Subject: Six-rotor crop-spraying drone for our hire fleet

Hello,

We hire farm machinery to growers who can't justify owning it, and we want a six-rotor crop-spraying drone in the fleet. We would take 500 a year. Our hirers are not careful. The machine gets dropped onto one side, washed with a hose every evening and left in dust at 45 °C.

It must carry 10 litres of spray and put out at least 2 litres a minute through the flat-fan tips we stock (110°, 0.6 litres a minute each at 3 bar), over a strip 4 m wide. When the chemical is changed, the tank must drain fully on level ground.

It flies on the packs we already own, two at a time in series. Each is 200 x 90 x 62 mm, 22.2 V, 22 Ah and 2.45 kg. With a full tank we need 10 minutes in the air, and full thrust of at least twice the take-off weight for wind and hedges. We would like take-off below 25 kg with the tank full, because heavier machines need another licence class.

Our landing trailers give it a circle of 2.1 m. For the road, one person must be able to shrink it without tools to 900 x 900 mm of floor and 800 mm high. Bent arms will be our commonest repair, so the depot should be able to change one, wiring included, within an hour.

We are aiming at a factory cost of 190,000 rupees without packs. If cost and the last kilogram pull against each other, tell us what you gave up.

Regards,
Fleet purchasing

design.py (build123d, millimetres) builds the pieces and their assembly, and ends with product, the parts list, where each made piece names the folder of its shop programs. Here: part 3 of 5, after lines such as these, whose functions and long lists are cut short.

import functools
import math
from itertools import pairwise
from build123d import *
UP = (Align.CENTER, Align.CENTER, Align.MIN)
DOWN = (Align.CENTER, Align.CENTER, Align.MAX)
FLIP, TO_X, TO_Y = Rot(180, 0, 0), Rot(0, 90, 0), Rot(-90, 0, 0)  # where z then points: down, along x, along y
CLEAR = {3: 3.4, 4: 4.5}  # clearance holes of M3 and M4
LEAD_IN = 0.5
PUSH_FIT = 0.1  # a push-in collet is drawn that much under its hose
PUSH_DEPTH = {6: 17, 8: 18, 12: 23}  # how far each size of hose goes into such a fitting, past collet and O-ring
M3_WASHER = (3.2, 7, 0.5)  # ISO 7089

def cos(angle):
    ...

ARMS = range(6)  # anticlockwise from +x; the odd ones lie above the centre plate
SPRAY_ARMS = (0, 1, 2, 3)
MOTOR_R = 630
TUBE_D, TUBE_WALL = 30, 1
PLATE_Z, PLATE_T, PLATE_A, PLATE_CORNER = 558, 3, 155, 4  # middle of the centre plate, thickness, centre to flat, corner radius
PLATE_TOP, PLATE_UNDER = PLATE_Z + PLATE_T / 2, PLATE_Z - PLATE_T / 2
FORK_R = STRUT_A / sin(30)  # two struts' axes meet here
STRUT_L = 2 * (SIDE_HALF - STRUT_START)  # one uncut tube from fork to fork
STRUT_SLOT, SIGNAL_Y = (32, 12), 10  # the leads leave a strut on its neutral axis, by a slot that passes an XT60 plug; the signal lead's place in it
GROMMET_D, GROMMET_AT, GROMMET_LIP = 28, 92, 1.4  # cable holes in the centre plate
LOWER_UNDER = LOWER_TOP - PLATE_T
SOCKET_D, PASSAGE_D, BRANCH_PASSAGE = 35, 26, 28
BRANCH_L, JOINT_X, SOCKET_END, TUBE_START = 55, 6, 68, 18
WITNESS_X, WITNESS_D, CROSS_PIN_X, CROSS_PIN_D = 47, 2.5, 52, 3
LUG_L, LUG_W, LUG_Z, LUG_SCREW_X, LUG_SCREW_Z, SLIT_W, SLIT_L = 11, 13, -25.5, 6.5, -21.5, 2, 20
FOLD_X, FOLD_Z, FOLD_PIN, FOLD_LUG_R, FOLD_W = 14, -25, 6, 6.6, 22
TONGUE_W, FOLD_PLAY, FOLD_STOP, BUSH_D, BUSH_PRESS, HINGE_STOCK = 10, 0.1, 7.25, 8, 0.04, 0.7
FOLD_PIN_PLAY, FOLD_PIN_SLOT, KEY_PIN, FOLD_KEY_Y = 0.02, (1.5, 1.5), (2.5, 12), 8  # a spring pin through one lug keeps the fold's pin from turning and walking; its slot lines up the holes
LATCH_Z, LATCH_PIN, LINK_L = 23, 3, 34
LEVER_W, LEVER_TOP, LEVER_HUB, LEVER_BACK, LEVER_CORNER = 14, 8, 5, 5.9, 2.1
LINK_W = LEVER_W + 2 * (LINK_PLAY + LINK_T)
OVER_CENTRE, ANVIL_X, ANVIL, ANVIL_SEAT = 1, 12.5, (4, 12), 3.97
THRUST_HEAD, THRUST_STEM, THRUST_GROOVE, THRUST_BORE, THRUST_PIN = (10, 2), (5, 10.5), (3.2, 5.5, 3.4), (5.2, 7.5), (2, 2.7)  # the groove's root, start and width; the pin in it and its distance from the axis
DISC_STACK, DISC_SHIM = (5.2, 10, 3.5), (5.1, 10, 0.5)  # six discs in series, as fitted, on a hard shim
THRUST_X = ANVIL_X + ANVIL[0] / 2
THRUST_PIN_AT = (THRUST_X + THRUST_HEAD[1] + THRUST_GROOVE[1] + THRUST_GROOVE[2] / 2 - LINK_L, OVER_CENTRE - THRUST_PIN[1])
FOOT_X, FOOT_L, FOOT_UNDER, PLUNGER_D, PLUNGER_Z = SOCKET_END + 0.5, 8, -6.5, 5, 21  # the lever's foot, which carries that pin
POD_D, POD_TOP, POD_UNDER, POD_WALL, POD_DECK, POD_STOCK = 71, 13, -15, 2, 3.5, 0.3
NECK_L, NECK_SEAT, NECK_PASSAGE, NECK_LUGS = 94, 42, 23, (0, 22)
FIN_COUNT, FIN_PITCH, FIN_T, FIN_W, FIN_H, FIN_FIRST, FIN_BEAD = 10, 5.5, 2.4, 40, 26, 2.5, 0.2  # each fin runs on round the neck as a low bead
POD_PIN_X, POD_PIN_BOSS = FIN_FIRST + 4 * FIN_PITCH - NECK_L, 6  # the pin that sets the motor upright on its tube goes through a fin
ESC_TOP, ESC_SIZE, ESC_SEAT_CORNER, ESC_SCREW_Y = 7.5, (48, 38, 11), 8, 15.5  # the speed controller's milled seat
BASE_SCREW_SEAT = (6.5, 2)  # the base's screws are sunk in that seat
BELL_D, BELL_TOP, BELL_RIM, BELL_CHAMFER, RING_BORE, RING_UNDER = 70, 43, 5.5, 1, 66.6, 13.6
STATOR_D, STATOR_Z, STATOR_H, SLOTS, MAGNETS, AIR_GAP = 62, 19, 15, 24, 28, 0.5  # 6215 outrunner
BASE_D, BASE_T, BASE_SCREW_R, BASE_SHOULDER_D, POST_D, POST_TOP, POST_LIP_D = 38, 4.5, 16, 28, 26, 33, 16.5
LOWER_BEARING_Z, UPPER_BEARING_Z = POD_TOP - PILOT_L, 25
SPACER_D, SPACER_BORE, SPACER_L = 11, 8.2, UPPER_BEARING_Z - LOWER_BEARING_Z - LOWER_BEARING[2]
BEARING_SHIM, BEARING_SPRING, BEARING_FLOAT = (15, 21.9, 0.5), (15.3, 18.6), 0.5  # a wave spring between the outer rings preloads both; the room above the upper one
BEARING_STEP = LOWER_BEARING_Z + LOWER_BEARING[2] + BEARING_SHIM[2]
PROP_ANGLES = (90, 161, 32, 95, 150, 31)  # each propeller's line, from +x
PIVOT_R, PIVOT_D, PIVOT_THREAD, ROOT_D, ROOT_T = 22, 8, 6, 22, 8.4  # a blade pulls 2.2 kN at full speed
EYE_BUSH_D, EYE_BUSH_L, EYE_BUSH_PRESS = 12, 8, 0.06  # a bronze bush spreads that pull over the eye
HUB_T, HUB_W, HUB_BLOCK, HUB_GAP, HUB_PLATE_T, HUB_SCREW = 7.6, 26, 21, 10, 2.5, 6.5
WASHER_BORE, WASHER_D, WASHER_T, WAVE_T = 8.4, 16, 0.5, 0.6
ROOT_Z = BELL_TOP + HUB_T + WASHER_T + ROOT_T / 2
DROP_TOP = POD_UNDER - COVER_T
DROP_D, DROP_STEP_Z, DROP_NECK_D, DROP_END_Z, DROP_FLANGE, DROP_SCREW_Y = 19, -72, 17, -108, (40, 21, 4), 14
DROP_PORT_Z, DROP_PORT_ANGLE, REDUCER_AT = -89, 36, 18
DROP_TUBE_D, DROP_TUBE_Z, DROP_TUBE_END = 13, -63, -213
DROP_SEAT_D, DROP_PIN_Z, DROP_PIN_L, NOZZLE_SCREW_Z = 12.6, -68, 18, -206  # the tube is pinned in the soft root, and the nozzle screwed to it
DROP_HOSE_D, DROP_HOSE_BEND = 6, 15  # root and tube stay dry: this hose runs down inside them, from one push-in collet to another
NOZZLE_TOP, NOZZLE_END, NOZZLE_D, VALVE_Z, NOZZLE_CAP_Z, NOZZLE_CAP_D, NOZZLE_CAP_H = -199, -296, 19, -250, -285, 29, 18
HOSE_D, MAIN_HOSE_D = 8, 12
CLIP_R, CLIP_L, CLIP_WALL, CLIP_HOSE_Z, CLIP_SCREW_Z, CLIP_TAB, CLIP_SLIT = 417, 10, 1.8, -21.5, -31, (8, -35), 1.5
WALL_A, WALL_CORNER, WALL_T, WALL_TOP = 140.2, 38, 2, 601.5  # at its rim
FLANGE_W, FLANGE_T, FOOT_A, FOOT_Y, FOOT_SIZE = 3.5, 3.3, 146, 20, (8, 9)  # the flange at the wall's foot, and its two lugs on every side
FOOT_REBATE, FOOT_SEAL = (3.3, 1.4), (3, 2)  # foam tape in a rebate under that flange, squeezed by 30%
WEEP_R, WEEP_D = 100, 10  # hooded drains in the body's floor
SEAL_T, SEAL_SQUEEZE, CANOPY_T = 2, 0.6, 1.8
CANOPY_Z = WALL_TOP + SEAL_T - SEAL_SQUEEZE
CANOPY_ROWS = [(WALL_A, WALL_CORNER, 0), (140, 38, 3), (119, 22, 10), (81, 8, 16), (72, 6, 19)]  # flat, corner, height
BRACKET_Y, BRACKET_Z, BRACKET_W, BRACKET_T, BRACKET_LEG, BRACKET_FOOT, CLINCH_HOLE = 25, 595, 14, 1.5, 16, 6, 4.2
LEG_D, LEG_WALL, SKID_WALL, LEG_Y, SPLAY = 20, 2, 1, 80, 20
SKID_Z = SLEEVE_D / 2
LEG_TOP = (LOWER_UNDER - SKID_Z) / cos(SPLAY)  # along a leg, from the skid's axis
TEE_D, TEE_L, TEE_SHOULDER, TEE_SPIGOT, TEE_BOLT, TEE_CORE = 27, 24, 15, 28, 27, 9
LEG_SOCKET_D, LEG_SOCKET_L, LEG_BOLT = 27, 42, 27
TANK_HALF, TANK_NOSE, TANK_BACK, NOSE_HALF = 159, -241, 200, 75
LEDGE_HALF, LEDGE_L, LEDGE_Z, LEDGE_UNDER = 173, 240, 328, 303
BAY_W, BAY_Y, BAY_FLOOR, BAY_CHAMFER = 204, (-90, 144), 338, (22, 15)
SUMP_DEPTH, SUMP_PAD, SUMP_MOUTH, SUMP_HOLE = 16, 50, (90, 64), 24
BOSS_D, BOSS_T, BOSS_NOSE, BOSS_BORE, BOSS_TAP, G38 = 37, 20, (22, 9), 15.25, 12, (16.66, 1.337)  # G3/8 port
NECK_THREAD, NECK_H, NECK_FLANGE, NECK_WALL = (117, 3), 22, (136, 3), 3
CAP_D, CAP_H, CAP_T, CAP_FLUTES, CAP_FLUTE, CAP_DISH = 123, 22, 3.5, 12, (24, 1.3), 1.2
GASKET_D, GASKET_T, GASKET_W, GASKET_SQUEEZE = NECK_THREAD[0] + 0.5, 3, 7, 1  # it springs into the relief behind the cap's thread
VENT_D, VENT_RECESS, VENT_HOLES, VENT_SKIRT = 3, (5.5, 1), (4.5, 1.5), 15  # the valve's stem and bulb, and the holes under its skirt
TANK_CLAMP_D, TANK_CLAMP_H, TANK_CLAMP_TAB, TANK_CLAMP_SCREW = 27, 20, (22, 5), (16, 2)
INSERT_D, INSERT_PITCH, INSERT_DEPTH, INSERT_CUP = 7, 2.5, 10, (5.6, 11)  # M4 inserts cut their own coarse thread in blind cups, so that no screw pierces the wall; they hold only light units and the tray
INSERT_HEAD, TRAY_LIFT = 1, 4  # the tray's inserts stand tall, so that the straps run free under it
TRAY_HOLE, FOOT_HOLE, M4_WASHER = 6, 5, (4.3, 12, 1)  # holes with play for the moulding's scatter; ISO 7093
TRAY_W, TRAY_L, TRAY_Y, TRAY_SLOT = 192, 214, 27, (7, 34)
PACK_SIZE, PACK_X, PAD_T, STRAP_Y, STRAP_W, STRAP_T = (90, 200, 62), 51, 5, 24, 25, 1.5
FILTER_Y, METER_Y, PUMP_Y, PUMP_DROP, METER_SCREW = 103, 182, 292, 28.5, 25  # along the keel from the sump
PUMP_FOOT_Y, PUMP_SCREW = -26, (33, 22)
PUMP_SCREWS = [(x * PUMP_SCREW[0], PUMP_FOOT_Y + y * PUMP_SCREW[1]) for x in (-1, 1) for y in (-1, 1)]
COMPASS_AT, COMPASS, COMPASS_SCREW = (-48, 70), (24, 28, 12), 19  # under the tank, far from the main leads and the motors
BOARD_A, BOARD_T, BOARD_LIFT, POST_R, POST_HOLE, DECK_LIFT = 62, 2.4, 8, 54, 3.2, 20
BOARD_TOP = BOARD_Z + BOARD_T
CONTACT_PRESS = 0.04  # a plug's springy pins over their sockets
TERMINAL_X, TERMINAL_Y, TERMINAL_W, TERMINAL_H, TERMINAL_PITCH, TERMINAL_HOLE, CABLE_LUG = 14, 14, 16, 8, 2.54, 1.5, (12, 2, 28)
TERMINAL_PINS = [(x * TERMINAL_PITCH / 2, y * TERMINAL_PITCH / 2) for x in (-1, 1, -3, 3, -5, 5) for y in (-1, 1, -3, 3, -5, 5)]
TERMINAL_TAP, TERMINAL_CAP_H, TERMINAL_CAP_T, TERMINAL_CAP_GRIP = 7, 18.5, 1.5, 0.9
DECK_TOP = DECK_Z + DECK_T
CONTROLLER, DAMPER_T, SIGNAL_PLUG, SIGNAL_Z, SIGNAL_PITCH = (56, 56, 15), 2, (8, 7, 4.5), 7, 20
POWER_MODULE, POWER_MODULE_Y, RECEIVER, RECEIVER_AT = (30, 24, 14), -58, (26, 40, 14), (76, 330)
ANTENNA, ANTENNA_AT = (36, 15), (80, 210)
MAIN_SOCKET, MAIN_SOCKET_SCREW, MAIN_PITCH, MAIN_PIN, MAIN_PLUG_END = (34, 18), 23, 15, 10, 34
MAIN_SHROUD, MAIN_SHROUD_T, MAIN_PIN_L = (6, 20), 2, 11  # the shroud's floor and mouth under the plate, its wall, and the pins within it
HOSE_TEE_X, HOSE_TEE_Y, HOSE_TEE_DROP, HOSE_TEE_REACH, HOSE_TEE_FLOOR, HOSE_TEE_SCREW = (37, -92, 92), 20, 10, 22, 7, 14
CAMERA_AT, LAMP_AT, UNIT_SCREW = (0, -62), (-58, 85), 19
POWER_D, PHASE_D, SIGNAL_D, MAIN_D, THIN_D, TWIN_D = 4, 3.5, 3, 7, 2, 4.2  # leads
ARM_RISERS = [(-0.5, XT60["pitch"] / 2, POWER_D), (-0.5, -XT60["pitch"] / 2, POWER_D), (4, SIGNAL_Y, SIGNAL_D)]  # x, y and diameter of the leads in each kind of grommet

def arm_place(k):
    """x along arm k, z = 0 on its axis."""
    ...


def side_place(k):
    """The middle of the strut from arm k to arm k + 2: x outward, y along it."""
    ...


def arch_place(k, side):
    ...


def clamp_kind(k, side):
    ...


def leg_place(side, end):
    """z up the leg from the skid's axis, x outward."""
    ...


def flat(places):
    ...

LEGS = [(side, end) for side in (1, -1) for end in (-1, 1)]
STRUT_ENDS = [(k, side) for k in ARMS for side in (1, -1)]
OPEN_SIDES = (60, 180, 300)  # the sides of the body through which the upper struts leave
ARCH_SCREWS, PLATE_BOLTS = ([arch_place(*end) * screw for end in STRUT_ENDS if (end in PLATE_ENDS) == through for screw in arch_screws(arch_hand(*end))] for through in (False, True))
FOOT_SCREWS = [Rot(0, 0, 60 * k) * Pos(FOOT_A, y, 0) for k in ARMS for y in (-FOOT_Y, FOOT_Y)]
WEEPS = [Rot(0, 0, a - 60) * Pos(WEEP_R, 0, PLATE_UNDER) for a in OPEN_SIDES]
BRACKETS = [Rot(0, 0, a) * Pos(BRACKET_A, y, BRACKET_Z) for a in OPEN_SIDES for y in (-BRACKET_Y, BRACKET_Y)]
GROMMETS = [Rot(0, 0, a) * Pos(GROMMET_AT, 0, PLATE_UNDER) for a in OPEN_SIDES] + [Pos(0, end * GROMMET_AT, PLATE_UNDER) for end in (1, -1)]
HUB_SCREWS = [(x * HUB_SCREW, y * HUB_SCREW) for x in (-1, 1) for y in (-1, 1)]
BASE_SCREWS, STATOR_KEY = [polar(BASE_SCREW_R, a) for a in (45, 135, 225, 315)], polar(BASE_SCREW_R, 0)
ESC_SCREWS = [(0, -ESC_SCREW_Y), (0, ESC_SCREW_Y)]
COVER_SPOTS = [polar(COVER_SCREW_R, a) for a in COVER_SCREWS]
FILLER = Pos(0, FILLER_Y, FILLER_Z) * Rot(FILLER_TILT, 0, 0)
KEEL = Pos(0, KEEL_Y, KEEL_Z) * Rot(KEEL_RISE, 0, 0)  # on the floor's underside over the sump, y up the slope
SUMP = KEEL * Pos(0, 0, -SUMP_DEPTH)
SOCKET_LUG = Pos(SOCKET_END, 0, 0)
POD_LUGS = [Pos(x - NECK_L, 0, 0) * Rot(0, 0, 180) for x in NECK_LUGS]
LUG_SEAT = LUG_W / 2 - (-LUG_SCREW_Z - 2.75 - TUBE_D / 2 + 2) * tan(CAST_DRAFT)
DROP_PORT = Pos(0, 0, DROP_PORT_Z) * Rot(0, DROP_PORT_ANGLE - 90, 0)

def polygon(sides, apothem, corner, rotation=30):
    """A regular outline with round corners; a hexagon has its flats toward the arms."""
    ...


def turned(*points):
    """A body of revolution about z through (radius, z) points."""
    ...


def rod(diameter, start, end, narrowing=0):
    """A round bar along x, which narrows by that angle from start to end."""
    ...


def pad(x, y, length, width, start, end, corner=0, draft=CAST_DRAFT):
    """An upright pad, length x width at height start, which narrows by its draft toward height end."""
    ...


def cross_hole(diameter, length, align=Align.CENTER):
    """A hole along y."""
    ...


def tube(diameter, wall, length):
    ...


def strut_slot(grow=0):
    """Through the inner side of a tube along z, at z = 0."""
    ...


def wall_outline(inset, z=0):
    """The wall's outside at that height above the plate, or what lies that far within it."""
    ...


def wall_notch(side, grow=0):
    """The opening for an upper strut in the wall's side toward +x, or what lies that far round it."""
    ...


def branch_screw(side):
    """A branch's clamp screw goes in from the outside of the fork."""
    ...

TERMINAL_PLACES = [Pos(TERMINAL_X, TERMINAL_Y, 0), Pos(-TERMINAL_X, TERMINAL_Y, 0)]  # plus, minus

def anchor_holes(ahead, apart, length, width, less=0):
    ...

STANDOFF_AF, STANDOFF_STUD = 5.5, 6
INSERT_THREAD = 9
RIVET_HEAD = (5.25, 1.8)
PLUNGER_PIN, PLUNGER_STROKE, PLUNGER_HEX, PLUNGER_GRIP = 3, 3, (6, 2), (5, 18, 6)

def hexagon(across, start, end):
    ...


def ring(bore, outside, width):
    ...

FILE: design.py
def make_rivet():
    across, high = RIVET_HEAD
    with BuildPart() as rivet:
        with BuildSketch(Plane.XZ):
            with BuildLine():
                Polyline((0, high), (0, -LINK_W / 2), (LATCH_PIN / 2, -LINK_W / 2), (LATCH_PIN / 2, 0), (across / 2, 0))
                TangentArc((0, high), (across / 2, 0), tangent=(1, 0))
            make_face()
        revolve(axis=Axis.Z)
        mirror(about=Plane.XY.offset(-LINK_W / 2))
    return rivet.part


def make_clinch_nut():
    return turned((3 / 2, -0.9), (4.2 / 2, -0.9), (4.2 / 2, 0), (6.3 / 2, 0), (6.3 / 2, 1.5), (3 / 2, 1.5))


def make_heat_insert():
    return turned((3 / 2, -4), (4 / 2, -4), (4 / 2, 0), (3 / 2, 0))


def blind_insert(collar):
    """Driven in until its collar seats. Its cutting slot is left off"""
    body, floor = INSERT_D / 2, collar - INSERT_THREAD
    return turned((0, -INSERT_DEPTH), (body, -INSERT_DEPTH), (body, 0), (body + 1.5, 0), (body + 1.5, collar), (4 / 2, collar), (4 / 2, floor), (0, floor))


def make_board_standoff():
    with BuildPart() as standoff:
        add(hexagon(STANDOFF_AF, 0, BOARD_LIFT))
        Hole(3 / 2)
    return standoff.part


def make_deck_standoff():
    with BuildPart() as standoff:
        add(hexagon(STANDOFF_AF, 0, DECK_LIFT))
        Cylinder(3 / 2, STANDOFF_STUD, align=DOWN)
        with Locations((0, 0, DECK_LIFT)):
            Hole(3 / 2, STANDOFF_STUD)
    return standoff.part


def make_plunger():
    outside, bore, (across, high) = PLUNGER_D / 2, PLUNGER_PIN / 2 + 0.03, PLUNGER_HEX
    with BuildPart() as body:
        add(turned((0, -FOOT_L), (outside, -FOOT_L), (outside, -0.4), (outside - 0.4, 0), (0, 0)))
        add(hexagon(across, -FOOT_L, -FOOT_L - high), rotation=(0, 0, 90))
        Hole(bore)
        with Locations((0, 0, -1)):
            Cylinder(bore + 0.4, 1 + PLUNGER_STROKE, align=DOWN, mode=Mode.SUBTRACT)
    return body.part


def make_plunger_pin():
    """Pulled out by its flat grip, between finger and thumb."""
    pin_r, back = PLUNGER_PIN / 2, -FOOT_L - PLUNGER_HEX[1]
    with BuildPart() as safety_pin:
        add(turned((0, back), (pin_r, back), (pin_r, -2), (pin_r + 0.4, -2), (pin_r + 0.4, -1), (pin_r, -1), (pin_r, PLUNGER_STROKE - 0.4), (pin_r - 0.4, PLUNGER_STROKE), (0, PLUNGER_STROKE)))
        add(pad(0, 0, *PLUNGER_GRIP[:2], back, back - PLUNGER_GRIP[2], 2))
    return safety_pin.part


def grommet(risers):  # its membrane is pierced for the leads and closes round them
    neck, lip, bore, top = GROMMET_D / 2, 2, GROMMET_D / 2 - 1.5, PLATE_T + GROMMET_LIP
    with BuildPart() as seal:
        add(turned((0, -GROMMET_LIP), (neck + lip - 1, -GROMMET_LIP), (neck + lip, 0), (neck, 0), (neck, PLATE_T), (neck + lip, PLATE_T), (neck + lip - 1, top), (bore, top), (bore, 0), (0, 0)))
        for x, y, size in risers:
            with Locations((x, y)):
                Hole(size / 2)
    return seal.part


def make_strut_grommet():  # drawn as it lies on the tube
    with BuildPart() as seal:
        for grow, outside, wall in ((GROMMET_LIP, TUBE_D + 2 * GROMMET_LIP, GROMMET_LIP), (0, TUBE_D, TUBE_WALL), (GROMMET_LIP, TUBE_D - 2 * TUBE_WALL, TUBE_WALL)):
            with BuildPart():
                with Locations((0, 0, -STRUT_SLOT[0])):
                    add(tube(outside, wall, 2 * STRUT_SLOT[0]))
                add(strut_slot(grow), mode=Mode.INTERSECT)
        for _, along, size in ARM_RISERS:
            with Locations((0, 0, along)):
                add(rod(size, 0, -TUBE_D), mode=Mode.SUBTRACT)
    return seal.part


def make_lead_bush():  # lines the passage in a pod's neck, and passes an XT60 plug
    neck, bore, flange, length = NECK_PASSAGE / 2 - 0.6, NECK_PASSAGE / 2 - 2.25, TUBE_D / 2 - 2, NECK_SEAT - POD_D / 2 + 5
    return turned((bore, -length), (neck - 0.8, -length), (neck - 0.2, 1 - length), (neck + 0.2, 0), (flange, 0), (flange, 1.5), (bore + 1, 1.5), (bore, 0))


def make_vent_valve():  # a mushroom that is pulled into the cap; z = 0 under the cap's roof
    stem, top = VENT_D / 2, CAP_T - CAP_DISH
    return turned((0, -2), (2, -2), (VENT_SKIRT / 2, -0.4), (VENT_SKIRT / 2, 0), (stem, 0), (stem, top - VENT_RECESS[1]), (stem + 0.6, top - VENT_RECESS[1]), (stem - 0.4, top), (0, top))


def make_canopy_seal():  # drawn free
    rim, corner, _ = CANOPY_ROWS[0]
    with BuildPart() as seal:
        with BuildSketch():
            add(polygon(6, rim, corner))
            add(polygon(6, rim - WALL_T, corner - WALL_T), mode=Mode.SUBTRACT)
        extrude(amount=SEAL_T)
    return seal.part


def make_foot_seal(angle):  # stuck to the plate from boot to boot, under the wall's side at that angle; drawn free
    width, thick = FOOT_SEAL
    with BuildPart() as tape:
        with BuildSketch():
            add(wall_outline(WALL_T - width))
            add(wall_outline(WALL_T - 0.1), mode=Mode.SUBTRACT)
        extrude(amount=thick)
        with PolarLocations(0, 3, OPEN_SIDES[0] - angle):
            add([wall_notch(1), wall_notch(-1)], mode=Mode.SUBTRACT)
    return tape.solids().sort_by(Axis.X)[-1]


def make_weep():  # water leaves by its sides, and spray can't get straight in; z = 0 under the plate
    neck, bore, top, floor = WEEP_D / 2, WEEP_D / 2 - 1.5, PLATE_T + 1.5, -5
    with BuildPart() as weep:
        add(turned((0, floor - 1), (neck, floor - 1), (neck, -1), (neck + 3, -1), (neck + 3, 0), (neck, 0), (neck, PLATE_T), (neck + 0.4, PLATE_T), (neck - 0.4, top), (bore, top), (bore, floor), (0, floor)))
        for z, width, height in ((0, 3, top), (floor, 4, 2.5)):
            with Locations((0, 0, z)):
                Box(2 * WEEP_D, width, height, align=UP, mode=Mode.SUBTRACT)
    return weep.part


def make_strap():
    width, height, thick = (TRAY_W - TRAY_SLOT[0]) / 2, PLATE_T + PAD_T + PACK_SIZE[2], STRAP_T
    with BuildPart() as strap:
        with BuildSketch(Plane.XZ):
            with Locations((TRAY_W / 2 - width / 2, height / 2)):
                RectangleRounded(width + 2 * thick, height + 2 * thick, thick + 0.1)
                RectangleRounded(width, height, 0.1, mode=Mode.SUBTRACT)
        extrude(amount=STRAP_W / 2, both=True)
    return strap.part


# Bought units: motor

YOKE_D, TOOTH_W, SHOE, WINDING, COIL_W = 38, 2.6, (6.4, 1.6), (40, 57, 2.5), 5.4  # winding: inside, outside, overhang; the air passes between its coils


def make_stator():
    with BuildPart() as stator:
        with BuildSketch(Plane.XY.offset(STATOR_Z)):
            with PolarLocations(STATOR_D / 2, SLOTS):
                Rectangle(STATOR_D / 4, TOOTH_W, align=(Align.MAX, Align.CENTER))
                Rectangle(SHOE[1], SHOE[0], align=(Align.MAX, Align.CENTER))
            Circle(YOKE_D / 2)
            Circle(STATOR_D / 2 - 0.01, mode=Mode.INTERSECT)
            Circle(POST_D / 2, mode=Mode.SUBTRACT)
        extrude(amount=STATOR_H)
        with Locations((*STATOR_KEY, STATOR_Z)):
            Cylinder(KEY_PIN[0] / 2, STATOR_H, align=UP, mode=Mode.SUBTRACT)
    return stator.part


def make_winding():
    inside, outside, overhang = WINDING
    with BuildPart() as winding:
        with BuildSketch(Plane.XY.offset(STATOR_Z - overhang)):
            with PolarLocations(outside / 2, SLOTS):
                Rectangle(outside / 4, COIL_W, align=(Align.MAX, Align.CENTER))
            Circle(inside / 2, mode=Mode.SUBTRACT)
        extrude(amount=STATOR_H + 2 * overhang)
        with Locations((0, 0, STATOR_Z)), PolarLocations(STATOR_D / 2, SLOTS):
            Box(STATOR_D / 4, TOOTH_W, STATOR_H, align=(Align.MAX, Align.CENTER, Align.MIN), mode=Mode.SUBTRACT)
    return winding.part


def make_magnet_ring():
    with BuildPart() as rotor:
        with Locations((0, 0, RING_UNDER)):
            add(ring(RING_BORE, BELL_D, BELL_TOP - BELL_RIM - RING_UNDER))
        with Locations((0, 0, STATOR_Z)), PolarLocations(STATOR_D / 2 + AIR_GAP, MAGNETS):
            Box((RING_BORE - STATOR_D) / 2, 0.8 * math.pi * STATOR_D / MAGNETS, STATOR_H, align=(Align.MIN, Align.CENTER, Align.MIN))
    return rotor.part


def case(length, width, height, corner=3):
    """A unit's housing, standing on z = 0."""
    with BuildPart() as housing:
        with BuildSketch():
            RectangleRounded(length, width, corner)
        extrude(amount=height)
        chamfer(housing.edges().group_by(Axis.Z)[-1], 1)
    return housing.part


def make_speed_controller():
    with BuildPart() as controller:
        add(case(*ESC_SIZE))
        with Locations(*ESC_SCREWS):
            Hole(CLEAR[3] / 2)
    return controller.part


# Bought units: spraying

REDUCER_D, REDUCER_L, COLLAR_L = 13, 38, 4
VALVE_NECK, VALVE_KNOB, VALVE_NOSE, CAP_WING = (22, 13), (32, 28), (16, 41), (38, 2.5)  # across, and how far out, or for the wings how thick
ELBOW_D, ELBOW_DROP, ELBOW_REACH, ELBOW_HEX, ELBOW_THREAD = 21, 18, 34, (20, 6), 8
PUMP_D, PUMP_HEAD, PUMP_END, PUMP_BELL, PUMP_PORT, PUMP_FOOT = 50, -50, 28, (42, 22), (20, 17), (80, 58, 3)
DELIVERY_RUN = (120, TANK_BACK + 38, 45, 55)  # how far the pump's delivery hose swings aside and behind, its first rise and its bends
PUMP_BYPASS = (14, 10)  # the cap of the valve that returns liquid from outlet to inlet
METER_D, METER_REACH, METER_FOOT, LINK_GAP = 36, 33, (62, 20, 3), 10  # the gap between two mouths leaves room to press their collars
FILTER_D, FILTER_WALL, FILTER_HEAD, FILTER_END = 38, 2.5, 74, 104
FILTER_INLET = (ELBOW_REACH + LINK_GAP - FILTER_Y, INSERT_HEAD - SUMP_DEPTH - BOSS_T - BOSS_NOSE[1] - ELBOW_DROP)  # in line with the elbow
COCK_Y, COCK_PLUG, COCK_BODY, COCK_BORE, COCK_HANDLE, COCK_SPOUT = -27, 14, (20, 24), 8, (32, 5, 12), (11, 28)  # a three-way cock ahead of the filter: spray, shut off, or drain by its spout
TIP_STRAINER = (6, 30)
STRAINER_D, STRAINER_DEPTH, STRAINER_SLOTS = 90, 55, 16


def bayonet():
    """The two lugs that hold the nozzle's cap."""
    return Pos(0, 0, NOZZLE_CAP_Z - 5) * rod(4, -NOZZLE_D / 2 - 2, NOZZLE_D / 2 + 2)

def make_nozzle():
    seat, outside, collet, hose_end = DROP_TUBE_D / 2 + 0.1, NOZZLE_D / 2, (DROP_HOSE_D - PUSH_FIT) / 2, DROP_TUBE_END - PUSH_DEPTH[DROP_HOSE_D]
    with BuildPart() as nozzle:
        add(turned((0, NOZZLE_TOP), (outside - 0.5, NOZZLE_TOP), (outside, NOZZLE_TOP - 0.5), (outside, VALVE_Z - 21), (outside + 1.5, VALVE_Z - 21), (outside + 1.5, VALVE_Z - 25), (outside - 1, VALVE_Z - 25), (outside - 1, NOZZLE_END), (0, NOZZLE_END)))
        with Locations((0, 0, VALVE_Z)):
            for diameter, start, end in ((VALVE_NECK[0], 0, VALVE_NECK[1]), (VALVE_KNOB[0] - 3, VALVE_NECK[1], VALVE_KNOB[1]), (VALVE_NOSE[0], VALVE_KNOB[1], VALVE_NOSE[1])):
                add(rod(diameter, start, end))
        add(bayonet())
        with Locations(Pos(VALVE_NECK[1], 0, VALVE_Z) * TO_X), PolarLocations(VALVE_KNOB[0] / 2 - 2, 8):  # ribs on the anti-drip knob
            Cylinder(2, VALVE_KNOB[1] - VALVE_NECK[1], align=UP)
        add(turned((0, NOZZLE_TOP), (seat + LEAD_IN, NOZZLE_TOP), (seat, NOZZLE_TOP - 1), (seat, DROP_TUBE_END), (collet, DROP_TUBE_END), (collet, hose_end),
                   (2, hose_end), (4, hose_end - 4), (4, NOZZLE_END), (0, NOZZLE_END)), mode=Mode.SUBTRACT)
        with Locations((0, 0, NOZZLE_SCREW_Z)):
            add(rod(3, 0, -NOZZLE_D), mode=Mode.SUBTRACT)
    return nozzle.part


def make_nozzle_cap():
    end = NOZZLE_CAP_Z - NOZZLE_CAP_H
    with BuildPart() as cap:
        add(turned((0, NOZZLE_CAP_Z), (NOZZLE_CAP_D / 2 - 1, NOZZLE_CAP_Z), (NOZZLE_CAP_D / 2, NOZZLE_CAP_Z - 1), (NOZZLE_CAP_D / 2, NOZZLE_END - 1), (NOZZLE_CAP_D / 2 - 4, end), (0, end)))
        with BuildSketch(Plane.YZ):  # wings
            with Locations((0, end + NOZZLE_CAP_H / 2 - 1)):
                RectangleRounded(CAP_WING[0], NOZZLE_CAP_H - 4, 3)
        extrude(amount=CAP_WING[1] / 2, both=True)
        add(turned((0, NOZZLE_CAP_Z), (NOZZLE_D / 2 - 1, NOZZLE_CAP_Z), (NOZZLE_D / 2 - 1, NOZZLE_END - 2.5), (6, NOZZLE_END - 2.5), (6, end), (0, end)), mode=Mode.SUBTRACT)
        add(bayonet(), mode=Mode.SUBTRACT)
    return cap.part


def make_nozzle_tip():
    end = NOZZLE_CAP_Z - NOZZLE_CAP_H - 2
    with BuildPart() as tip:
        add(turned((3, NOZZLE_END), (7.5, NOZZLE_END), (7.5, NOZZLE_END - 2.5), (5.9, NOZZLE_END - 2.5), (5.9, end + 1), (4.9, end), (0.5, end), (0.5, end + 2), (3, end + 4)))
        with Locations((0, 0, end)):
            Box(12, 1.2, 1.2, align=UP, mode=Mode.SUBTRACT)  # the slit that spreads the fan, across the line of flight
    return tip.part


def make_tip_strainer():  # pushed into the holder, on the tip; its mesh is left off
    diameter, length = TIP_STRAINER
    with BuildPart() as strainer:
        add(turned((2, 0), (4.02, 0), (4.02, 2), (diameter / 2, 2), (diameter / 2, length), (0, length), (0, length - 1), (2, length - 1)))
        with Locations((0, 0, length / 2)):
            Box(2 * diameter, 3, length - 8, mode=Mode.SUBTRACT)
    return strainer.part


def make_reducer():
    outside, end, waist, small, large = REDUCER_D / 2, REDUCER_L - COLLAR_L, REDUCER_L / 2 - 2, (DROP_HOSE_D - PUSH_FIT) / 2, HOSE_D / 2 + 0.1
    with BuildPart() as reducer:
        add(turned((small, 0), (outside, 0), (outside, COLLAR_L), (outside - 0.5, COLLAR_L), (outside - 0.5, waist - 2), (outside - 2, waist - 1), (outside - 2, waist + 1), (outside, waist + 2), (outside, end),
                   (large, end), (large, REDUCER_L - PUSH_DEPTH[HOSE_D]), (2, REDUCER_L - PUSH_DEPTH[HOSE_D]), (2, PUSH_DEPTH[DROP_HOSE_D]), (small, PUSH_DEPTH[DROP_HOSE_D])))
        with Locations((0, 0, end)):
            add(make_reducer_collar(), mode=Mode.SUBTRACT)
    return reducer.part


def make_reducer_collar():  # its barbed sleeve is caught in the reducer
    bore, rim = HOSE_D / 2 + 0.1, HOSE_D / 2 + 3
    return turned((bore, COLLAR_L), (rim, COLLAR_L), (rim, 0), (bore + 0.7, 0), (bore + 0.7, -3), (bore + 1.3, -3), (bore + 0.5, -5), (bore, -5))


def make_drop_hose():
    start = DROP_PORT * Pos(0, 0, REDUCER_AT + PUSH_DEPTH[DROP_HOSE_D])
    with BuildPart() as hose:
        with BuildLine() as run:
            FilletPolyline(start.position, (0, 0, DROP_PORT_Z), (0, 0, DROP_TUBE_END - PUSH_DEPTH[DROP_HOSE_D]), radius=DROP_HOSE_BEND)
        with BuildSketch(Plane(start)):
            Circle(DROP_HOSE_D / 2)
            Circle(DROP_HOSE_D / 2 - 1, mode=Mode.SUBTRACT)
        sweep(path=run.wire())
    return hose.part


def make_delivery_hose():  # from the pump, up the tank's back, to the main tee
    aside, behind, climb, bend = DELIVERY_RUN
    start, tee_z = PUMP * Pos(PUMP_OUTLET[0] - PUSH_DEPTH[MAIN_HOSE_D], *PUMP_OUTLET[1:]) * TO_X, LOWER_UNDER - HOSE_TEE_DROP
    _, pump_y, pump_z = start.position
    rise = [(behind, PACK_TOP - 10), (behind, tee_z - 18), (GROMMET_AT + 10, tee_z), (HOSE_TEE_Y + HOSE_TEE_FLOOR, tee_z)]
    with BuildPart() as hose:
        with BuildLine() as run:
            FilletPolyline(start.position, (aside, pump_y, pump_z), (aside, behind, pump_z + climb), *((HOSE_TEE_X[0], y, z) for y, z in rise), radius=bend)
        with BuildSketch(Plane(start)):
            Circle(MAIN_HOSE_D / 2)
            Circle(MAIN_HOSE_D / 2 - 1.5, mode=Mode.SUBTRACT)
        sweep(path=run.wire())
    return hose.part


def make_pump_hose():  # three of them link elbow, filter, meter and pump
    return tube(MAIN_HOSE_D, 1.5, LINK_GAP + 2 * PUSH_DEPTH[MAIN_HOSE_D])


def make_tee_hose():
    return tube(HOSE_D, 1, HOSE_TEE_X[2] - HOSE_TEE_X[0] - 2 * (HOSE_TEE_REACH - PUSH_DEPTH[HOSE_D]))


def collet(hose, mouth, way):
    """A hose's room in a push-in fitting, along x from its mouth."""
    return rod(hose - PUSH_FIT, mouth, mouth + math.copysign(PUSH_DEPTH[hose], way))


def make_elbow():
    with BuildPart() as elbow:
        add(hexagon(ELBOW_HEX[0], 0, -ELBOW_HEX[1]))
        Cylinder(G38[0] / 2, ELBOW_THREAD, align=UP)
        with Locations((0, 0, -ELBOW_DROP)):
            Cylinder(ELBOW_D / 2 - 1, ELBOW_DROP - ELBOW_HEX[1], align=UP)
            Sphere(ELBOW_D / 2)
            add(rod(ELBOW_D - 1.5, 0, ELBOW_REACH))
            add(collet(MAIN_HOSE_D, ELBOW_REACH, -1), mode=Mode.SUBTRACT)
            Cylinder(4.2, ELBOW_DROP + ELBOW_THREAD, align=UP, mode=Mode.SUBTRACT)
            add(rod(8, -2, ELBOW_REACH), mode=Mode.SUBTRACT)
    return elbow.part


def hose_tee(hose):
    with BuildPart() as tee:
        with Locations((0, HOSE_TEE_SCREW / 2 + 2, 0)):
            Box(2 * HOSE_TEE_SCREW + 8, HOSE_TEE_SCREW + 4, 5.5, align=DOWN)
        with Locations((0, 0, -HOSE_TEE_DROP)):
            add(rod(HOSE_D + 6, -HOSE_TEE_REACH, HOSE_TEE_REACH))
            add(rod(hose + 6.5, -HOSE_D / 2, HOSE_TEE_FLOOR + PUSH_DEPTH[hose]), rotation=(0, 0, 90))
            add([collet(HOSE_D, way * HOSE_TEE_REACH, -way) for way in (1, -1)], mode=Mode.SUBTRACT)
            add(collet(hose, HOSE_TEE_FLOOR, 1), rotation=(0, 0, 90), mode=Mode.SUBTRACT)
            add(rod(6, -HOSE_TEE_REACH, HOSE_TEE_REACH), mode=Mode.SUBTRACT)
            add(rod(5.5, 0, HOSE_TEE_REACH), rotation=(0, 0, 90), mode=Mode.SUBTRACT)
        with Locations((0, HOSE_TEE_SCREW, 0)), GridLocations(2 * HOSE_TEE_SCREW, 0, 2, 1):
            Hole(3 / 2)
    return tee.part


def unit_foot():
    """The flange by which the filter or the meter hangs on two inserts."""
    with BuildPart() as foot:
        Box(*METER_FOOT, align=DOWN)
        with GridLocations(2 * METER_SCREW, 0, 2, 1):
            Hole(FOOT_HOLE / 2)
    return foot.part


ALONG_KEEL = Rot(0, 0, 90)  # x then runs with the flow
COCK_AXIS = Pos(0, COCK_Y, FILTER_INLET[1]) * TO_X
FILTER_OUTLET = METER_Y - METER_REACH - LINK_GAP - FILTER_Y


def make_filter():  # its mesh is left off
    with BuildPart() as head:
        add(unit_foot())
        Cylinder(FILTER_D / 2, FILTER_HEAD, align=DOWN)
        with Locations(COCK_AXIS):
            Cylinder(COCK_BODY[0] / 2, COCK_BODY[1])
            add(rod(COCK_SPOUT[0], 0, COCK_SPOUT[1]))
        for mouth, z in (FILTER_INLET, (FILTER_OUTLET, -PUMP_DROP)):
            with Locations(Pos(0, 0, z) * ALONG_KEEL):
                add(rod(PUMP_PORT[0] - 1, 0, mouth))
                add([collet(MAIN_HOSE_D, mouth, -mouth), rod(COCK_BORE, 0, mouth)], mode=Mode.SUBTRACT)
        with Locations((0, 0, -FILTER_HEAD)):
            Cylinder(FILTER_D / 2 - FILTER_WALL - 4, FILTER_HEAD - PUMP_DROP + COCK_BORE, align=UP, mode=Mode.SUBTRACT)
        with Locations(COCK_AXIS):
            add(rod(COCK_BORE, 0, COCK_SPOUT[1]), mode=Mode.SUBTRACT)
            with Locations((0, 0, FILTER_WALL)):
                Cylinder(COCK_PLUG / 2 + 0.03, COCK_BODY[1], mode=Mode.SUBTRACT)
    return head.part


def make_filter_bowl():  # it unscrews by hand once the cock is shut
    outside, inside = FILTER_D / 2, FILTER_D / 2 - FILTER_WALL
    return turned((0, -FILTER_END), (outside - 4, -FILTER_END), (outside - 1, 4 - FILTER_END), (outside, -FILTER_HEAD), (inside, -FILTER_HEAD), (inside - 1, 5 - FILTER_END), (inside - 3, FILTER_WALL - FILTER_END), (0, FILTER_WALL - FILTER_END))


def make_cock():  # bored as a T: straight through as drawn; its branch turns to the tank to drain it, or to the filter to shut the tank off
    end = COCK_BODY[1] / 2 + 1
    with BuildPart() as cock:
        add(turned((0, FILTER_WALL + 1.05 - end), (COCK_PLUG / 2, FILTER_WALL + 1.05 - end), (COCK_PLUG / 2, end), (0, end)))
        add(pad(0, 0, COCK_HANDLE[1], COCK_HANDLE[0], end, end + COCK_HANDLE[2], 2))
        add([cross_hole(COCK_BORE, 2 * COCK_PLUG), rod(COCK_BORE - 0.5, 0, -COCK_PLUG)], mode=Mode.SUBTRACT)
    return cock.part


def make_meter():
    with BuildPart() as meter:
        add(unit_foot())
        Cylinder(METER_D / 2, PUMP_DROP + 11, align=DOWN)
        with Locations(Pos(0, 0, -PUMP_DROP) * ALONG_KEEL):
            add(rod(PUMP_PORT[0], -METER_REACH, METER_REACH))
            add([*(collet(MAIN_HOSE_D, way * METER_REACH, -way) for way in (1, -1)), rod(9, -METER_REACH, METER_REACH)], mode=Mode.SUBTRACT)
    return meter.part


PUMP_AXIS = Pos(0, 0, -PUMP_DROP) * TO_Y
PUMP_OUTLET = (PUMP_D / 2 + PUMP_PORT[1], PUMP_HEAD + 18, -PUMP_DROP)


def make_pump():
    with BuildPart() as pump:
        with Locations((0, PUMP_FOOT_Y, 0)):
            Box(*PUMP_FOOT, align=DOWN)
            Box(PUMP_D / 2, PUMP_FOOT[1] - 14, PUMP_DROP / 2, align=DOWN)
        with Locations(PUMP_AXIS):
            add(turned((0, PUMP_HEAD), (PUMP_D / 2 - 2, PUMP_HEAD), (PUMP_D / 2, PUMP_HEAD + 2), (PUMP_D / 2, -12), (PUMP_D / 2 - 3, -9), (PUMP_D / 2 - 3, PUMP_END), (2.55, PUMP_END), (2.55, 8), (6, 8), (6, 2), (0, 2)))
            add(turned((0, 2), (6, 2), (6, 8), (2.55, 8), (2.55, PUMP_END), (0, PUMP_END)), mode=Mode.SUBTRACT)
        with Locations(Pos(0, 0, -PUMP_DROP) * ALONG_KEEL):
            add(rod(PUMP_PORT[0], PUMP_HEAD, PUMP_HEAD - PUMP_PORT[1]))
            add([collet(MAIN_HOSE_D, PUMP_HEAD - PUMP_PORT[1], 1), rod(8, PUMP_HEAD - PUMP_PORT[1], PUMP_OUTLET[1] + 5)], mode=Mode.SUBTRACT)
        with Locations((0, *PUMP_OUTLET[1:])):
            add([rod(PUMP_PORT[0], PUMP_D / 4, PUMP_OUTLET[0]), rod(PUMP_BYPASS[0], -PUMP_D / 4, -PUMP_D / 2 - PUMP_BYPASS[1])])
            add([collet(MAIN_HOSE_D, PUMP_OUTLET[0], -1), rod(7.5, 0, PUMP_OUTLET[0])], mode=Mode.SUBTRACT)
        with Locations(*PUMP_SCREWS):
            Hole(FOOT_HOLE / 2, PUMP_FOOT[2])
    return pump.part


def make_pump_rotor():  # the motor's bell, its shaft and the eccentric
    bell, start = PUMP_BELL[0] / 2, PUMP_END + 0.1
    with BuildPart() as rotor:
        add(turned((0, 7.9), (2.5, 7.9), (2.5, start), (6, start), (6, start + 1), (bell, start + 1), (bell, start + PUMP_BELL[1] - 2), (bell - 2, start + PUMP_BELL[1]), (0, start + PUMP_BELL[1])))
        with Locations((1, 0, 7.9)):
            Cylinder(4.5, 5.8, align=DOWN)
    return rotor.part


def make_strainer():
    outside, flange = STRAINER_D / 2, NECK_THREAD[0] / 2 - NECK_WALL - 1.5
    with BuildPart() as strainer:
        add(turned((0, -STRAINER_DEPTH), (outside - 5, -STRAINER_DEPTH), (outside, 0), (flange, 0), (flange, 1.5), (outside - 1.2, 1.5), (outside - 6.2, 1.2 - STRAINER_DEPTH), (0, 1.2 - STRAINER_DEPTH)))
        with Locations((0, 0, -8)), PolarLocations(outside - 3, STRAINER_SLOTS):  # windows of mesh
            Box(12, 8, STRAINER_DEPTH - 14, align=DOWN, mode=Mode.SUBTRACT)
    return strainer.part


# Bought units: electrics

def keyed(width, height, start, end, middle=0, plus=1):
    """A plug's section along x, with the two corners on its minus side cut so that it goes in one way only."""
    with BuildPart() as bar:
        with BuildSketch(Plane.YZ.offset(start)) as section:
            with Locations((0, middle)):
                Rectangle(width, height)
            chamfer(section.vertices().group_by(Axis.X)[0 if plus > 0 else -1], height / 4)
        extrude(amount=end - start)
    return bar.part


def power_socket(pitch, hole, pin, width, height, shoulder, nose, end, plus, anchors):
    with BuildPart() as socket:
        add(keyed(width, height, -hole, shoulder, height / 2, plus))
        add(keyed(width - 2, height - 2, shoulder, nose, height / 2, plus))
        with Locations((anchors[0], 0, 0)):
            Box(2, anchors[1] + 1, height / 2, align=UP)
        extrude(anchor_holes(*anchors, 0.2), -BOARD_T - 0.8)
        with GridLocations(0, pitch, 1, 2):
            Cylinder(hole / 2 - 0.1, BOARD_T + 0.8, align=DOWN)
        with Locations((0, 0, height / 2)), GridLocations(0, pitch, 1, 2):
            add(rod(pin, shoulder, nose), mode=Mode.SUBTRACT)
    return socket.part


def power_plug(pitch, hole, pin, width, height, shoulder, nose, end, plus, anchors):
    with BuildPart() as plug:
        add(keyed(width, height - 0.2, shoulder, end, height / 2, plus))
        add(keyed(width - 1.9, height - 1.9, shoulder, nose + 0.1, height / 2, plus), mode=Mode.SUBTRACT)
        with Locations((0, 0, height / 2)), GridLocations(0, pitch, 1, 2):
            add(rod(pin + CONTACT_PRESS, shoulder + 0.5, nose + 0.1))
    return plug.part


def make_terminal():
    with BuildPart() as terminal:
        Box(TERMINAL_W, TERMINAL_W, TERMINAL_H, align=UP)
        with Locations((0, 0, TERMINAL_H)):
            Hole(6 / 2, TERMINAL_TAP)
        with Locations(*TERMINAL_PINS):
            Cylinder((TERMINAL_HOLE + CONTACT_PRESS) / 2, BOARD_T + 1.2, align=DOWN)
    return terminal.part


def make_cable_lug():
    width, thick, length = CABLE_LUG
    with BuildPart() as lug:
        with BuildSketch():
            SlotCenterPoint((0, 5), (0, 0), width)
            Circle(6.4 / 2, mode=Mode.SUBTRACT)
        extrude(amount=thick)
        with Locations(Pos(0, length, MAIN_D / 2 + 1) * TO_Y):
            Cylinder(MAIN_D / 2 + 0.8, length - width, align=DOWN)
            Cylinder(MAIN_D / 2, 3, align=DOWN, mode=Mode.SUBTRACT)
    return lug.part


def make_terminal_cap():
    """Pushed over a terminal, its screw and its lug."""
    inside, wall, hood = TERMINAL_W - TERMINAL_CAP_GRIP, TERMINAL_CAP_T, CABLE_LUG[0] + 1
    with BuildPart() as cap:
        for grow, mode in ((wall, Mode.ADD), (0, Mode.SUBTRACT)):
            Box(inside + 2 * grow, inside + 2 * grow, TERMINAL_CAP_H - wall + grow, align=UP, mode=mode)
            with Locations((0, 0, TERMINAL_H)):
                Box(hood + 2 * grow, CABLE_LUG[2] + 1, TERMINAL_CAP_H - TERMINAL_H - wall + grow, align=(Align.CENTER, Align.MIN, Align.MIN), mode=mode)
    return cap.part


def hung_foot(half):
    """The flange of a unit that hangs under the lower plate, tapped for two M3."""
    with BuildPart() as foot:
        with BuildSketch():
            SlotCenterToCenter(2 * half, 10)
            with GridLocations(2 * half, 0, 2, 1):
                Circle(3 / 2, mode=Mode.SUBTRACT)
        extrude(amount=-5.5)
    return foot.part


MAIN_AXIS = Plane((0, 0, 0), x_dir=(0, 0, -1), z_dir=(0, -1, 0)).location  # x downward, y from minus to plus


def make_main_socket():
    """The aircraft's half, which is dead when unplugged: two pins within a keyed shroud."""
    floor, mouth = MAIN_SHROUD
    with BuildPart() as socket:
        add(hung_foot(MAIN_SOCKET_SCREW))
        with BuildSketch(Plane.XY.offset(PLATE_T + 6)):
            RectangleRounded(*MAIN_SOCKET, 4)
        extrude(amount=-PLATE_T - 6 - mouth)
        with Locations(MAIN_AXIS):
            add(keyed(*(size - 2 * MAIN_SHROUD_T for size in MAIN_SOCKET), floor, mouth), mode=Mode.SUBTRACT)
            with GridLocations(0, MAIN_PITCH, 1, 2):
                add(rod(MAIN_PIN + CONTACT_PRESS, floor, floor + MAIN_PIN_L))
    return socket.part


def make_main_plug():
    """The packs' half, which is live: its contacts lie sunk in a keyed nose."""
    floor, mouth = MAIN_SHROUD
    with BuildPart() as plug:
        with BuildSketch(Plane.XY.offset(-mouth)):
            RectangleRounded(*MAIN_SOCKET, 4)
        extrude(amount=mouth - MAIN_PLUG_END)
        with Locations(MAIN_AXIS):
            add(keyed(*(size - 2 * MAIN_SHROUD_T - 0.3 for size in MAIN_SOCKET), floor + 0.2, mouth))
            with GridLocations(0, MAIN_PITCH, 1, 2):
                add(rod(MAIN_PIN, floor, floor + MAIN_PIN_L + 1), mode=Mode.SUBTRACT)
    return plug.part


def make_compass():
    with BuildPart() as compass:
        with BuildSketch():
            SlotCenterToCenter(2 * COMPASS_SCREW, 12)
            with GridLocations(2 * COMPASS_SCREW, 0, 2, 1):
                Circle(FOOT_HOLE / 2, mode=Mode.SUBTRACT)
        extrude(amount=-PLATE_T)
        add(case(*COMPASS), rotation=(180, 0, 0))
    return compass.part


def make_camera():
    with BuildPart() as camera:
        add(hung_foot(UNIT_SCREW))
        add(case(26, 24, 24), rotation=(180, 0, 0))
        with Locations(Pos(0, -12, -13) * TO_Y):
            Cylinder(7, 7, align=DOWN)
    return camera.part


def make_status_lamp():
    with BuildPart() as lamp:
        add(hung_foot(UNIT_SCREW))
        Cylinder(12, 14, align=DOWN)
        fillet(lamp.edges().sort_by(Axis.Z)[0], 7)
    return lamp.part


# The controller's sockets, x outward: one toward each side of the body, then those of the antenna, power module and receiver
SIGNAL_SOCKETS = [Rot(0, 0, turn) * Pos(CONTROLLER[0] / 2, step * SIGNAL_PITCH, SIGNAL_Z) for turn, step in ((0, 0), (90, -1), (90, 1), (180, 0), (270, -1), (270, 1), (180, 1), (270, 0), (0, -1))]


def make_signal_plug(less=0):
    length, width, height = SIGNAL_PLUG
    return keyed(width - less, height - less, -length / 2, length / 2)


def make_controller():
    with BuildPart() as controller:
        with Locations((0, 0, DAMPER_T)):
            add(case(*CONTROLLER))
        with Locations(*SIGNAL_SOCKETS):
            add(make_signal_plug(CONTACT_PRESS), mode=Mode.SUBTRACT)
    return controller.part


def make_damper():
    with BuildPart() as damper:
        Box(CONTROLLER[0] - 6, CONTROLLER[1] - 6, DAMPER_T, align=UP)
    return damper.part


def make_antenna():
    with BuildPart() as antenna:
        Cylinder(ANTENNA[0] / 2, ANTENNA[1], align=UP)
        fillet(antenna.edges().sort_by(Axis.Z)[-1], 5)
    return antenna.part


# Where each copy stands. A screw's or nut's z points the way it comes from

def lifted(z):
    return Pos(0, 0, z)


def each(places, *offsets):
    return [place * offset for place in places for offset in offsets]


def spots(points, z, turn=Rot()):
    return [Pos(x, y, z) * turn for x, y in points]


def cross_bolt(x, z, half):
    """The seats of a screw along y and of its nut."""
    return Pos(x, half, z) * TO_Y, Pos(x, -half, z) * TO_Y * FLIP


ARM_PLACES = [arm_place(k) for k in ARMS]
FORKS, PODS = each(ARM_PLACES, Pos(FORK_R, 0, 0)), each(ARM_PLACES, Pos(MOTOR_R, 0, 0))
ROTORS = [PODS[k] * Rot(0, 0, PROP_ANGLES[k] - 60 * k) for k in ARMS]
DROPS, CLIPS = [PODS[k] for k in SPRAY_ARMS], [ARM_PLACES[k] * Pos(CLIP_R, 0, 0) for k in SPRAY_ARMS]
SIDES, LEG_PLACES = [side_place(k) for k in ARMS], [leg_place(*leg) for leg in LEGS]
CLAMP_KINDS = [f"{kind} clamp {hand}" for kind in ("Arch", "Plate") for hand in ("left", "right")]
ON_WASHER = lifted(-PLATE_T - M3_WASHER[2]) * FLIP
PIVOTS = [Rot(0, 0, turn) * Pos(PIVOT_R, 0, 0) for turn in (0, 180)]
HUB_TOP = BELL_TOP + HUB_T + HUB_GAP
LUG_SCREW = cross_bolt(-LUG_SCREW_X, LUG_SCREW_Z, LUG_SEAT)[0]
LEG_BOLT_SEATS, TEE_BOLT_SEATS = cross_bolt(0, LEG_TOP - LEG_BOLT, LEG_SOCKET_D / 2), cross_bolt(0, TEE_BOLT, LEG_D / 2)
TANK_CLAMP_SEATS, CLIP_SEATS = cross_bolt(TANK_CLAMP_SCREW[0], TANK_CLAMP_SCREW[1], 5.3), cross_bolt(0, CLIP_SCREW_Z, CLIP_TAB[0] / 2)
TANK_CLAMPS = each(LEG_PLACES, lifted((LEDGE_Z - SKID_Z) / cos(SPLAY)))
PLUNGERS, THRUST_PADS = each(FORKS, Pos(FOOT_X, 0, PLUNGER_Z) * TO_X * FLIP), each(FORKS, Pos(THRUST_X, 0, LATCH_Z + OVER_CENTRE) * TO_X)
TRAY = Pos(0, TRAY_Y, BAY_FLOOR + TRAY_LIFT)
PACK_PLACES = [TRAY * Rot(0, 0, turn) for turn in (0, 180)]
PACK_TOP = BAY_FLOOR + TRAY_LIFT + PLATE_T + PAD_T + PACK_SIZE[2]
FILTER, METER, PUMP = (KEEL * Pos(0, y, -INSERT_HEAD) for y in (FILTER_Y, METER_Y, PUMP_Y))
ELBOW = SUMP * lifted(-BOSS_T - BOSS_NOSE[1]) * ALONG_KEEL
OUTLETS = [ELBOW * Pos(ELBOW_REACH, 0, -ELBOW_DROP), FILTER * Pos(0, FILTER_OUTLET, -PUMP_DROP) * ALONG_KEEL, METER * Pos(0, METER_REACH, -PUMP_DROP) * ALONG_KEEL]
ON_BOARD, ON_DECK = lifted(BOARD_TOP), lifted(DECK_TOP)
RECEIVER_PLACE = ON_DECK * Rot(0, 0, RECEIVER_AT[1]) * Pos(RECEIVER_AT[0], 0, 0)
ANTENNA_PLACE = ON_DECK * Rot(0, 0, ANTENNA_AT[1]) * Pos(ANTENNA_AT[0], 0, 0)
LUGS = each([ON_BOARD * lifted(TERMINAL_H)], *TERMINAL_PLACES)
CAP = FILLER * lifted(NECK_H + GASKET_T - GASKET_SQUEEZE + CAP_T - CAP_H)

AT = {
    "Centre plate": [lifted(PLATE_UNDER)], "Lower plate": [lifted(LOWER_UNDER)], "Grommet": GROMMETS[:3], "Rear grommet": GROMMETS[3:4], "Front grommet": GROMMETS[4:],
    "Strut": each(SIDES, Pos(0, -STRUT_L / 2, 0) * TO_Y), "Strut grommet": each(SIDES, TO_Y),
    "Strut boot left": [arch_place(k, 1) for k in ARMS[1::2]], "Strut boot right": [arch_place(k, -1) for k in ARMS[1::2]],
    **{kind: [arch_place(*end) for end in STRUT_ENDS if clamp_kind(*end) == kind] for kind in CLAMP_KINDS},
    "Arch washer": each(ARCH_SCREWS, lifted(-PLATE_T) * FLIP), "Arch screw": each(ARCH_SCREWS, ON_WASHER),
    "Plate washer": each(PLATE_BOLTS, lifted(-PLATE_T) * FLIP), "Plate bolt": each(PLATE_BOLTS, ON_WASHER), "Plate nut": spots(flat(PLATE_BOLTS), LOWER_UNDER, FLIP),
    "Side wall": [lifted(PLATE_TOP)], "Wall screw": each(FOOT_SCREWS, lifted(PLATE_TOP + FLANGE_T)), "Wall nut": each(FOOT_SCREWS, lifted(PLATE_UNDER) * FLIP), "Drain hood": WEEPS,
    "Long foot seal": [Rot(0, 0, a - 60) * lifted(PLATE_TOP) for a in OPEN_SIDES], "Short foot seal": [Rot(0, 0, a) * lifted(PLATE_TOP) for a in OPEN_SIDES],
    "Canopy": [lifted(CANOPY_Z)], "Canopy seal": [lifted(CANOPY_Z - SEAL_T)], "Canopy bracket": BRACKETS,
    "Clinch nut": each(BRACKETS, Pos(-BRACKET_T, 0, 0) * TO_X * FLIP), "Canopy screw": each(BRACKETS, Pos(WALL_T + 0.2, 0, 0) * TO_X),

    "Fork": FORKS, "Fork screw": each(FORKS, branch_screw(1) * LUG_SCREW, branch_screw(-1) * LUG_SCREW),
    "Fold socket": FORKS, "Socket screw": each(FORKS, SOCKET_LUG * LUG_SCREW),
    "Fold pin": each(FORKS, Pos(FOLD_X, 0, FOLD_Z) * TO_Y), "Fold key": each(FORKS, Pos(FOLD_X, FOLD_KEY_Y, FOLD_Z - KEY_PIN[1] / 2)), "Fold bush": each(FORKS, Pos(FOLD_X, -TONGUE_W / 2, FOLD_Z) * TO_Y),
    "Latch link": each(FORKS, lifted(LATCH_Z)), "Latch lever": each(FORKS, Pos(LINK_L, 0, LATCH_Z)),
    "Link rivet": each(FORKS, Pos(0, LINK_W / 2, LATCH_Z) * TO_Y), "Lever rivet": each(FORKS, Pos(LINK_L, LINK_W / 2, LATCH_Z) * TO_Y),
    "Plunger": PLUNGERS, "Plunger pin": PLUNGERS, "Anvil": each(FORKS, Pos(ANVIL_X, -ANVIL[1] / 2, LATCH_Z + OVER_CENTRE) * TO_Y),
    "Thrust pad": THRUST_PADS, "Disc springs": each(THRUST_PADS, lifted(THRUST_HEAD[1])), "Disc shim": each(THRUST_PADS, lifted(THRUST_HEAD[1] + DISC_STACK[2])),
    "Pad pin": each(FORKS, Pos(LINK_L + THRUST_PIN_AT[0], -LEVER_W / 2, LATCH_Z + THRUST_PIN_AT[1]) * TO_Y),
    "Arm tube": each(FORKS, Pos(TUBE_START, 0, 0) * TO_X), "Spring pin": each(FORKS, Pos(CROSS_PIN_X, -SOCKET_D / 2, 0) * TO_Y),

    "Pod": PODS, "Pod screw": each(each(PODS, *POD_LUGS), LUG_SCREW), "Lead bush": each(PODS, Pos(-NECK_SEAT, 0, 0) * TO_X * FLIP),
    "Pod pin": each(PODS, Pos(POD_PIN_X, -FIN_W / 2, 0) * TO_Y),

    "Speed controller": each(PODS, lifted(ESC_TOP) * FLIP), "Controller screw": each(PODS, *spots(ESC_SCREWS, ESC_TOP - ESC_SIZE[2], FLIP)),
    "Pod cover": each(PODS, lifted(POD_UNDER)), "Cover screw": each(PODS, *spots(COVER_SPOTS, DROP_TOP, FLIP)),
    "Cover insert": each(PODS, *spots([(0, -DROP_SCREW_Y), (0, DROP_SCREW_Y)], DROP_TOP, FLIP)),
    "Motor base": PODS, "Base screw": each(PODS, *spots(BASE_SCREWS, ESC_TOP + BASE_SCREW_SEAT[1], FLIP)), "Stator": PODS, "Winding": PODS, "Stator key": each(PODS, Pos(*STATOR_KEY, POD_TOP)),
    "Lower bearing": each(PODS, lifted(LOWER_BEARING_Z)), "Upper bearing": each(PODS, lifted(UPPER_BEARING_Z)),
    "Bearing spacer": each(PODS, lifted(UPPER_BEARING_Z - SPACER_L)), "Bearing shim": each(PODS, lifted(BEARING_STEP - BEARING_SHIM[2])), "Bearing spring": each(PODS, lifted(BEARING_STEP)),
    "Bell cap": ROTORS, "Magnet ring": ROTORS, "Shaft": ROTORS,
    "Shaft washer": each(ROTORS, lifted(LOWER_BEARING_Z) * FLIP), "Shaft screw": each(ROTORS, lifted(LOWER_BEARING_Z - M4_WASHER[2]) * FLIP),
    "Black hub": each(ROTORS[::2], lifted(BELL_TOP)), "Bright hub": each(ROTORS[1::2], lifted(BELL_TOP)),
    "Black hub plate": each(ROTORS[::2], lifted(HUB_TOP)), "Bright hub plate": each(ROTORS[1::2], lifted(HUB_TOP)),
    "Hub screw": each(ROTORS, *spots(HUB_SCREWS, HUB_TOP + HUB_PLATE_T)),
    "Anticlockwise blade": each(each(ROTORS[::2], *PIVOTS), lifted(ROOT_Z)), "Clockwise blade": each(each(ROTORS[1::2], *PIVOTS), lifted(ROOT_Z)),
    "Blade bush": each(each(ROTORS, *PIVOTS), lifted(ROOT_Z - EYE_BUSH_L / 2)), "Blade screw": each(each(ROTORS, *PIVOTS), lifted(HUB_TOP + HUB_PLATE_T)),
    "Blade washer": each(each(ROTORS, *PIVOTS), lifted(BELL_TOP + HUB_T), lifted(ROOT_Z + ROOT_T / 2)),
    "Wave washer": each(each(ROTORS, *PIVOTS), lifted(ROOT_Z + ROOT_T / 2 + WASHER_T)),
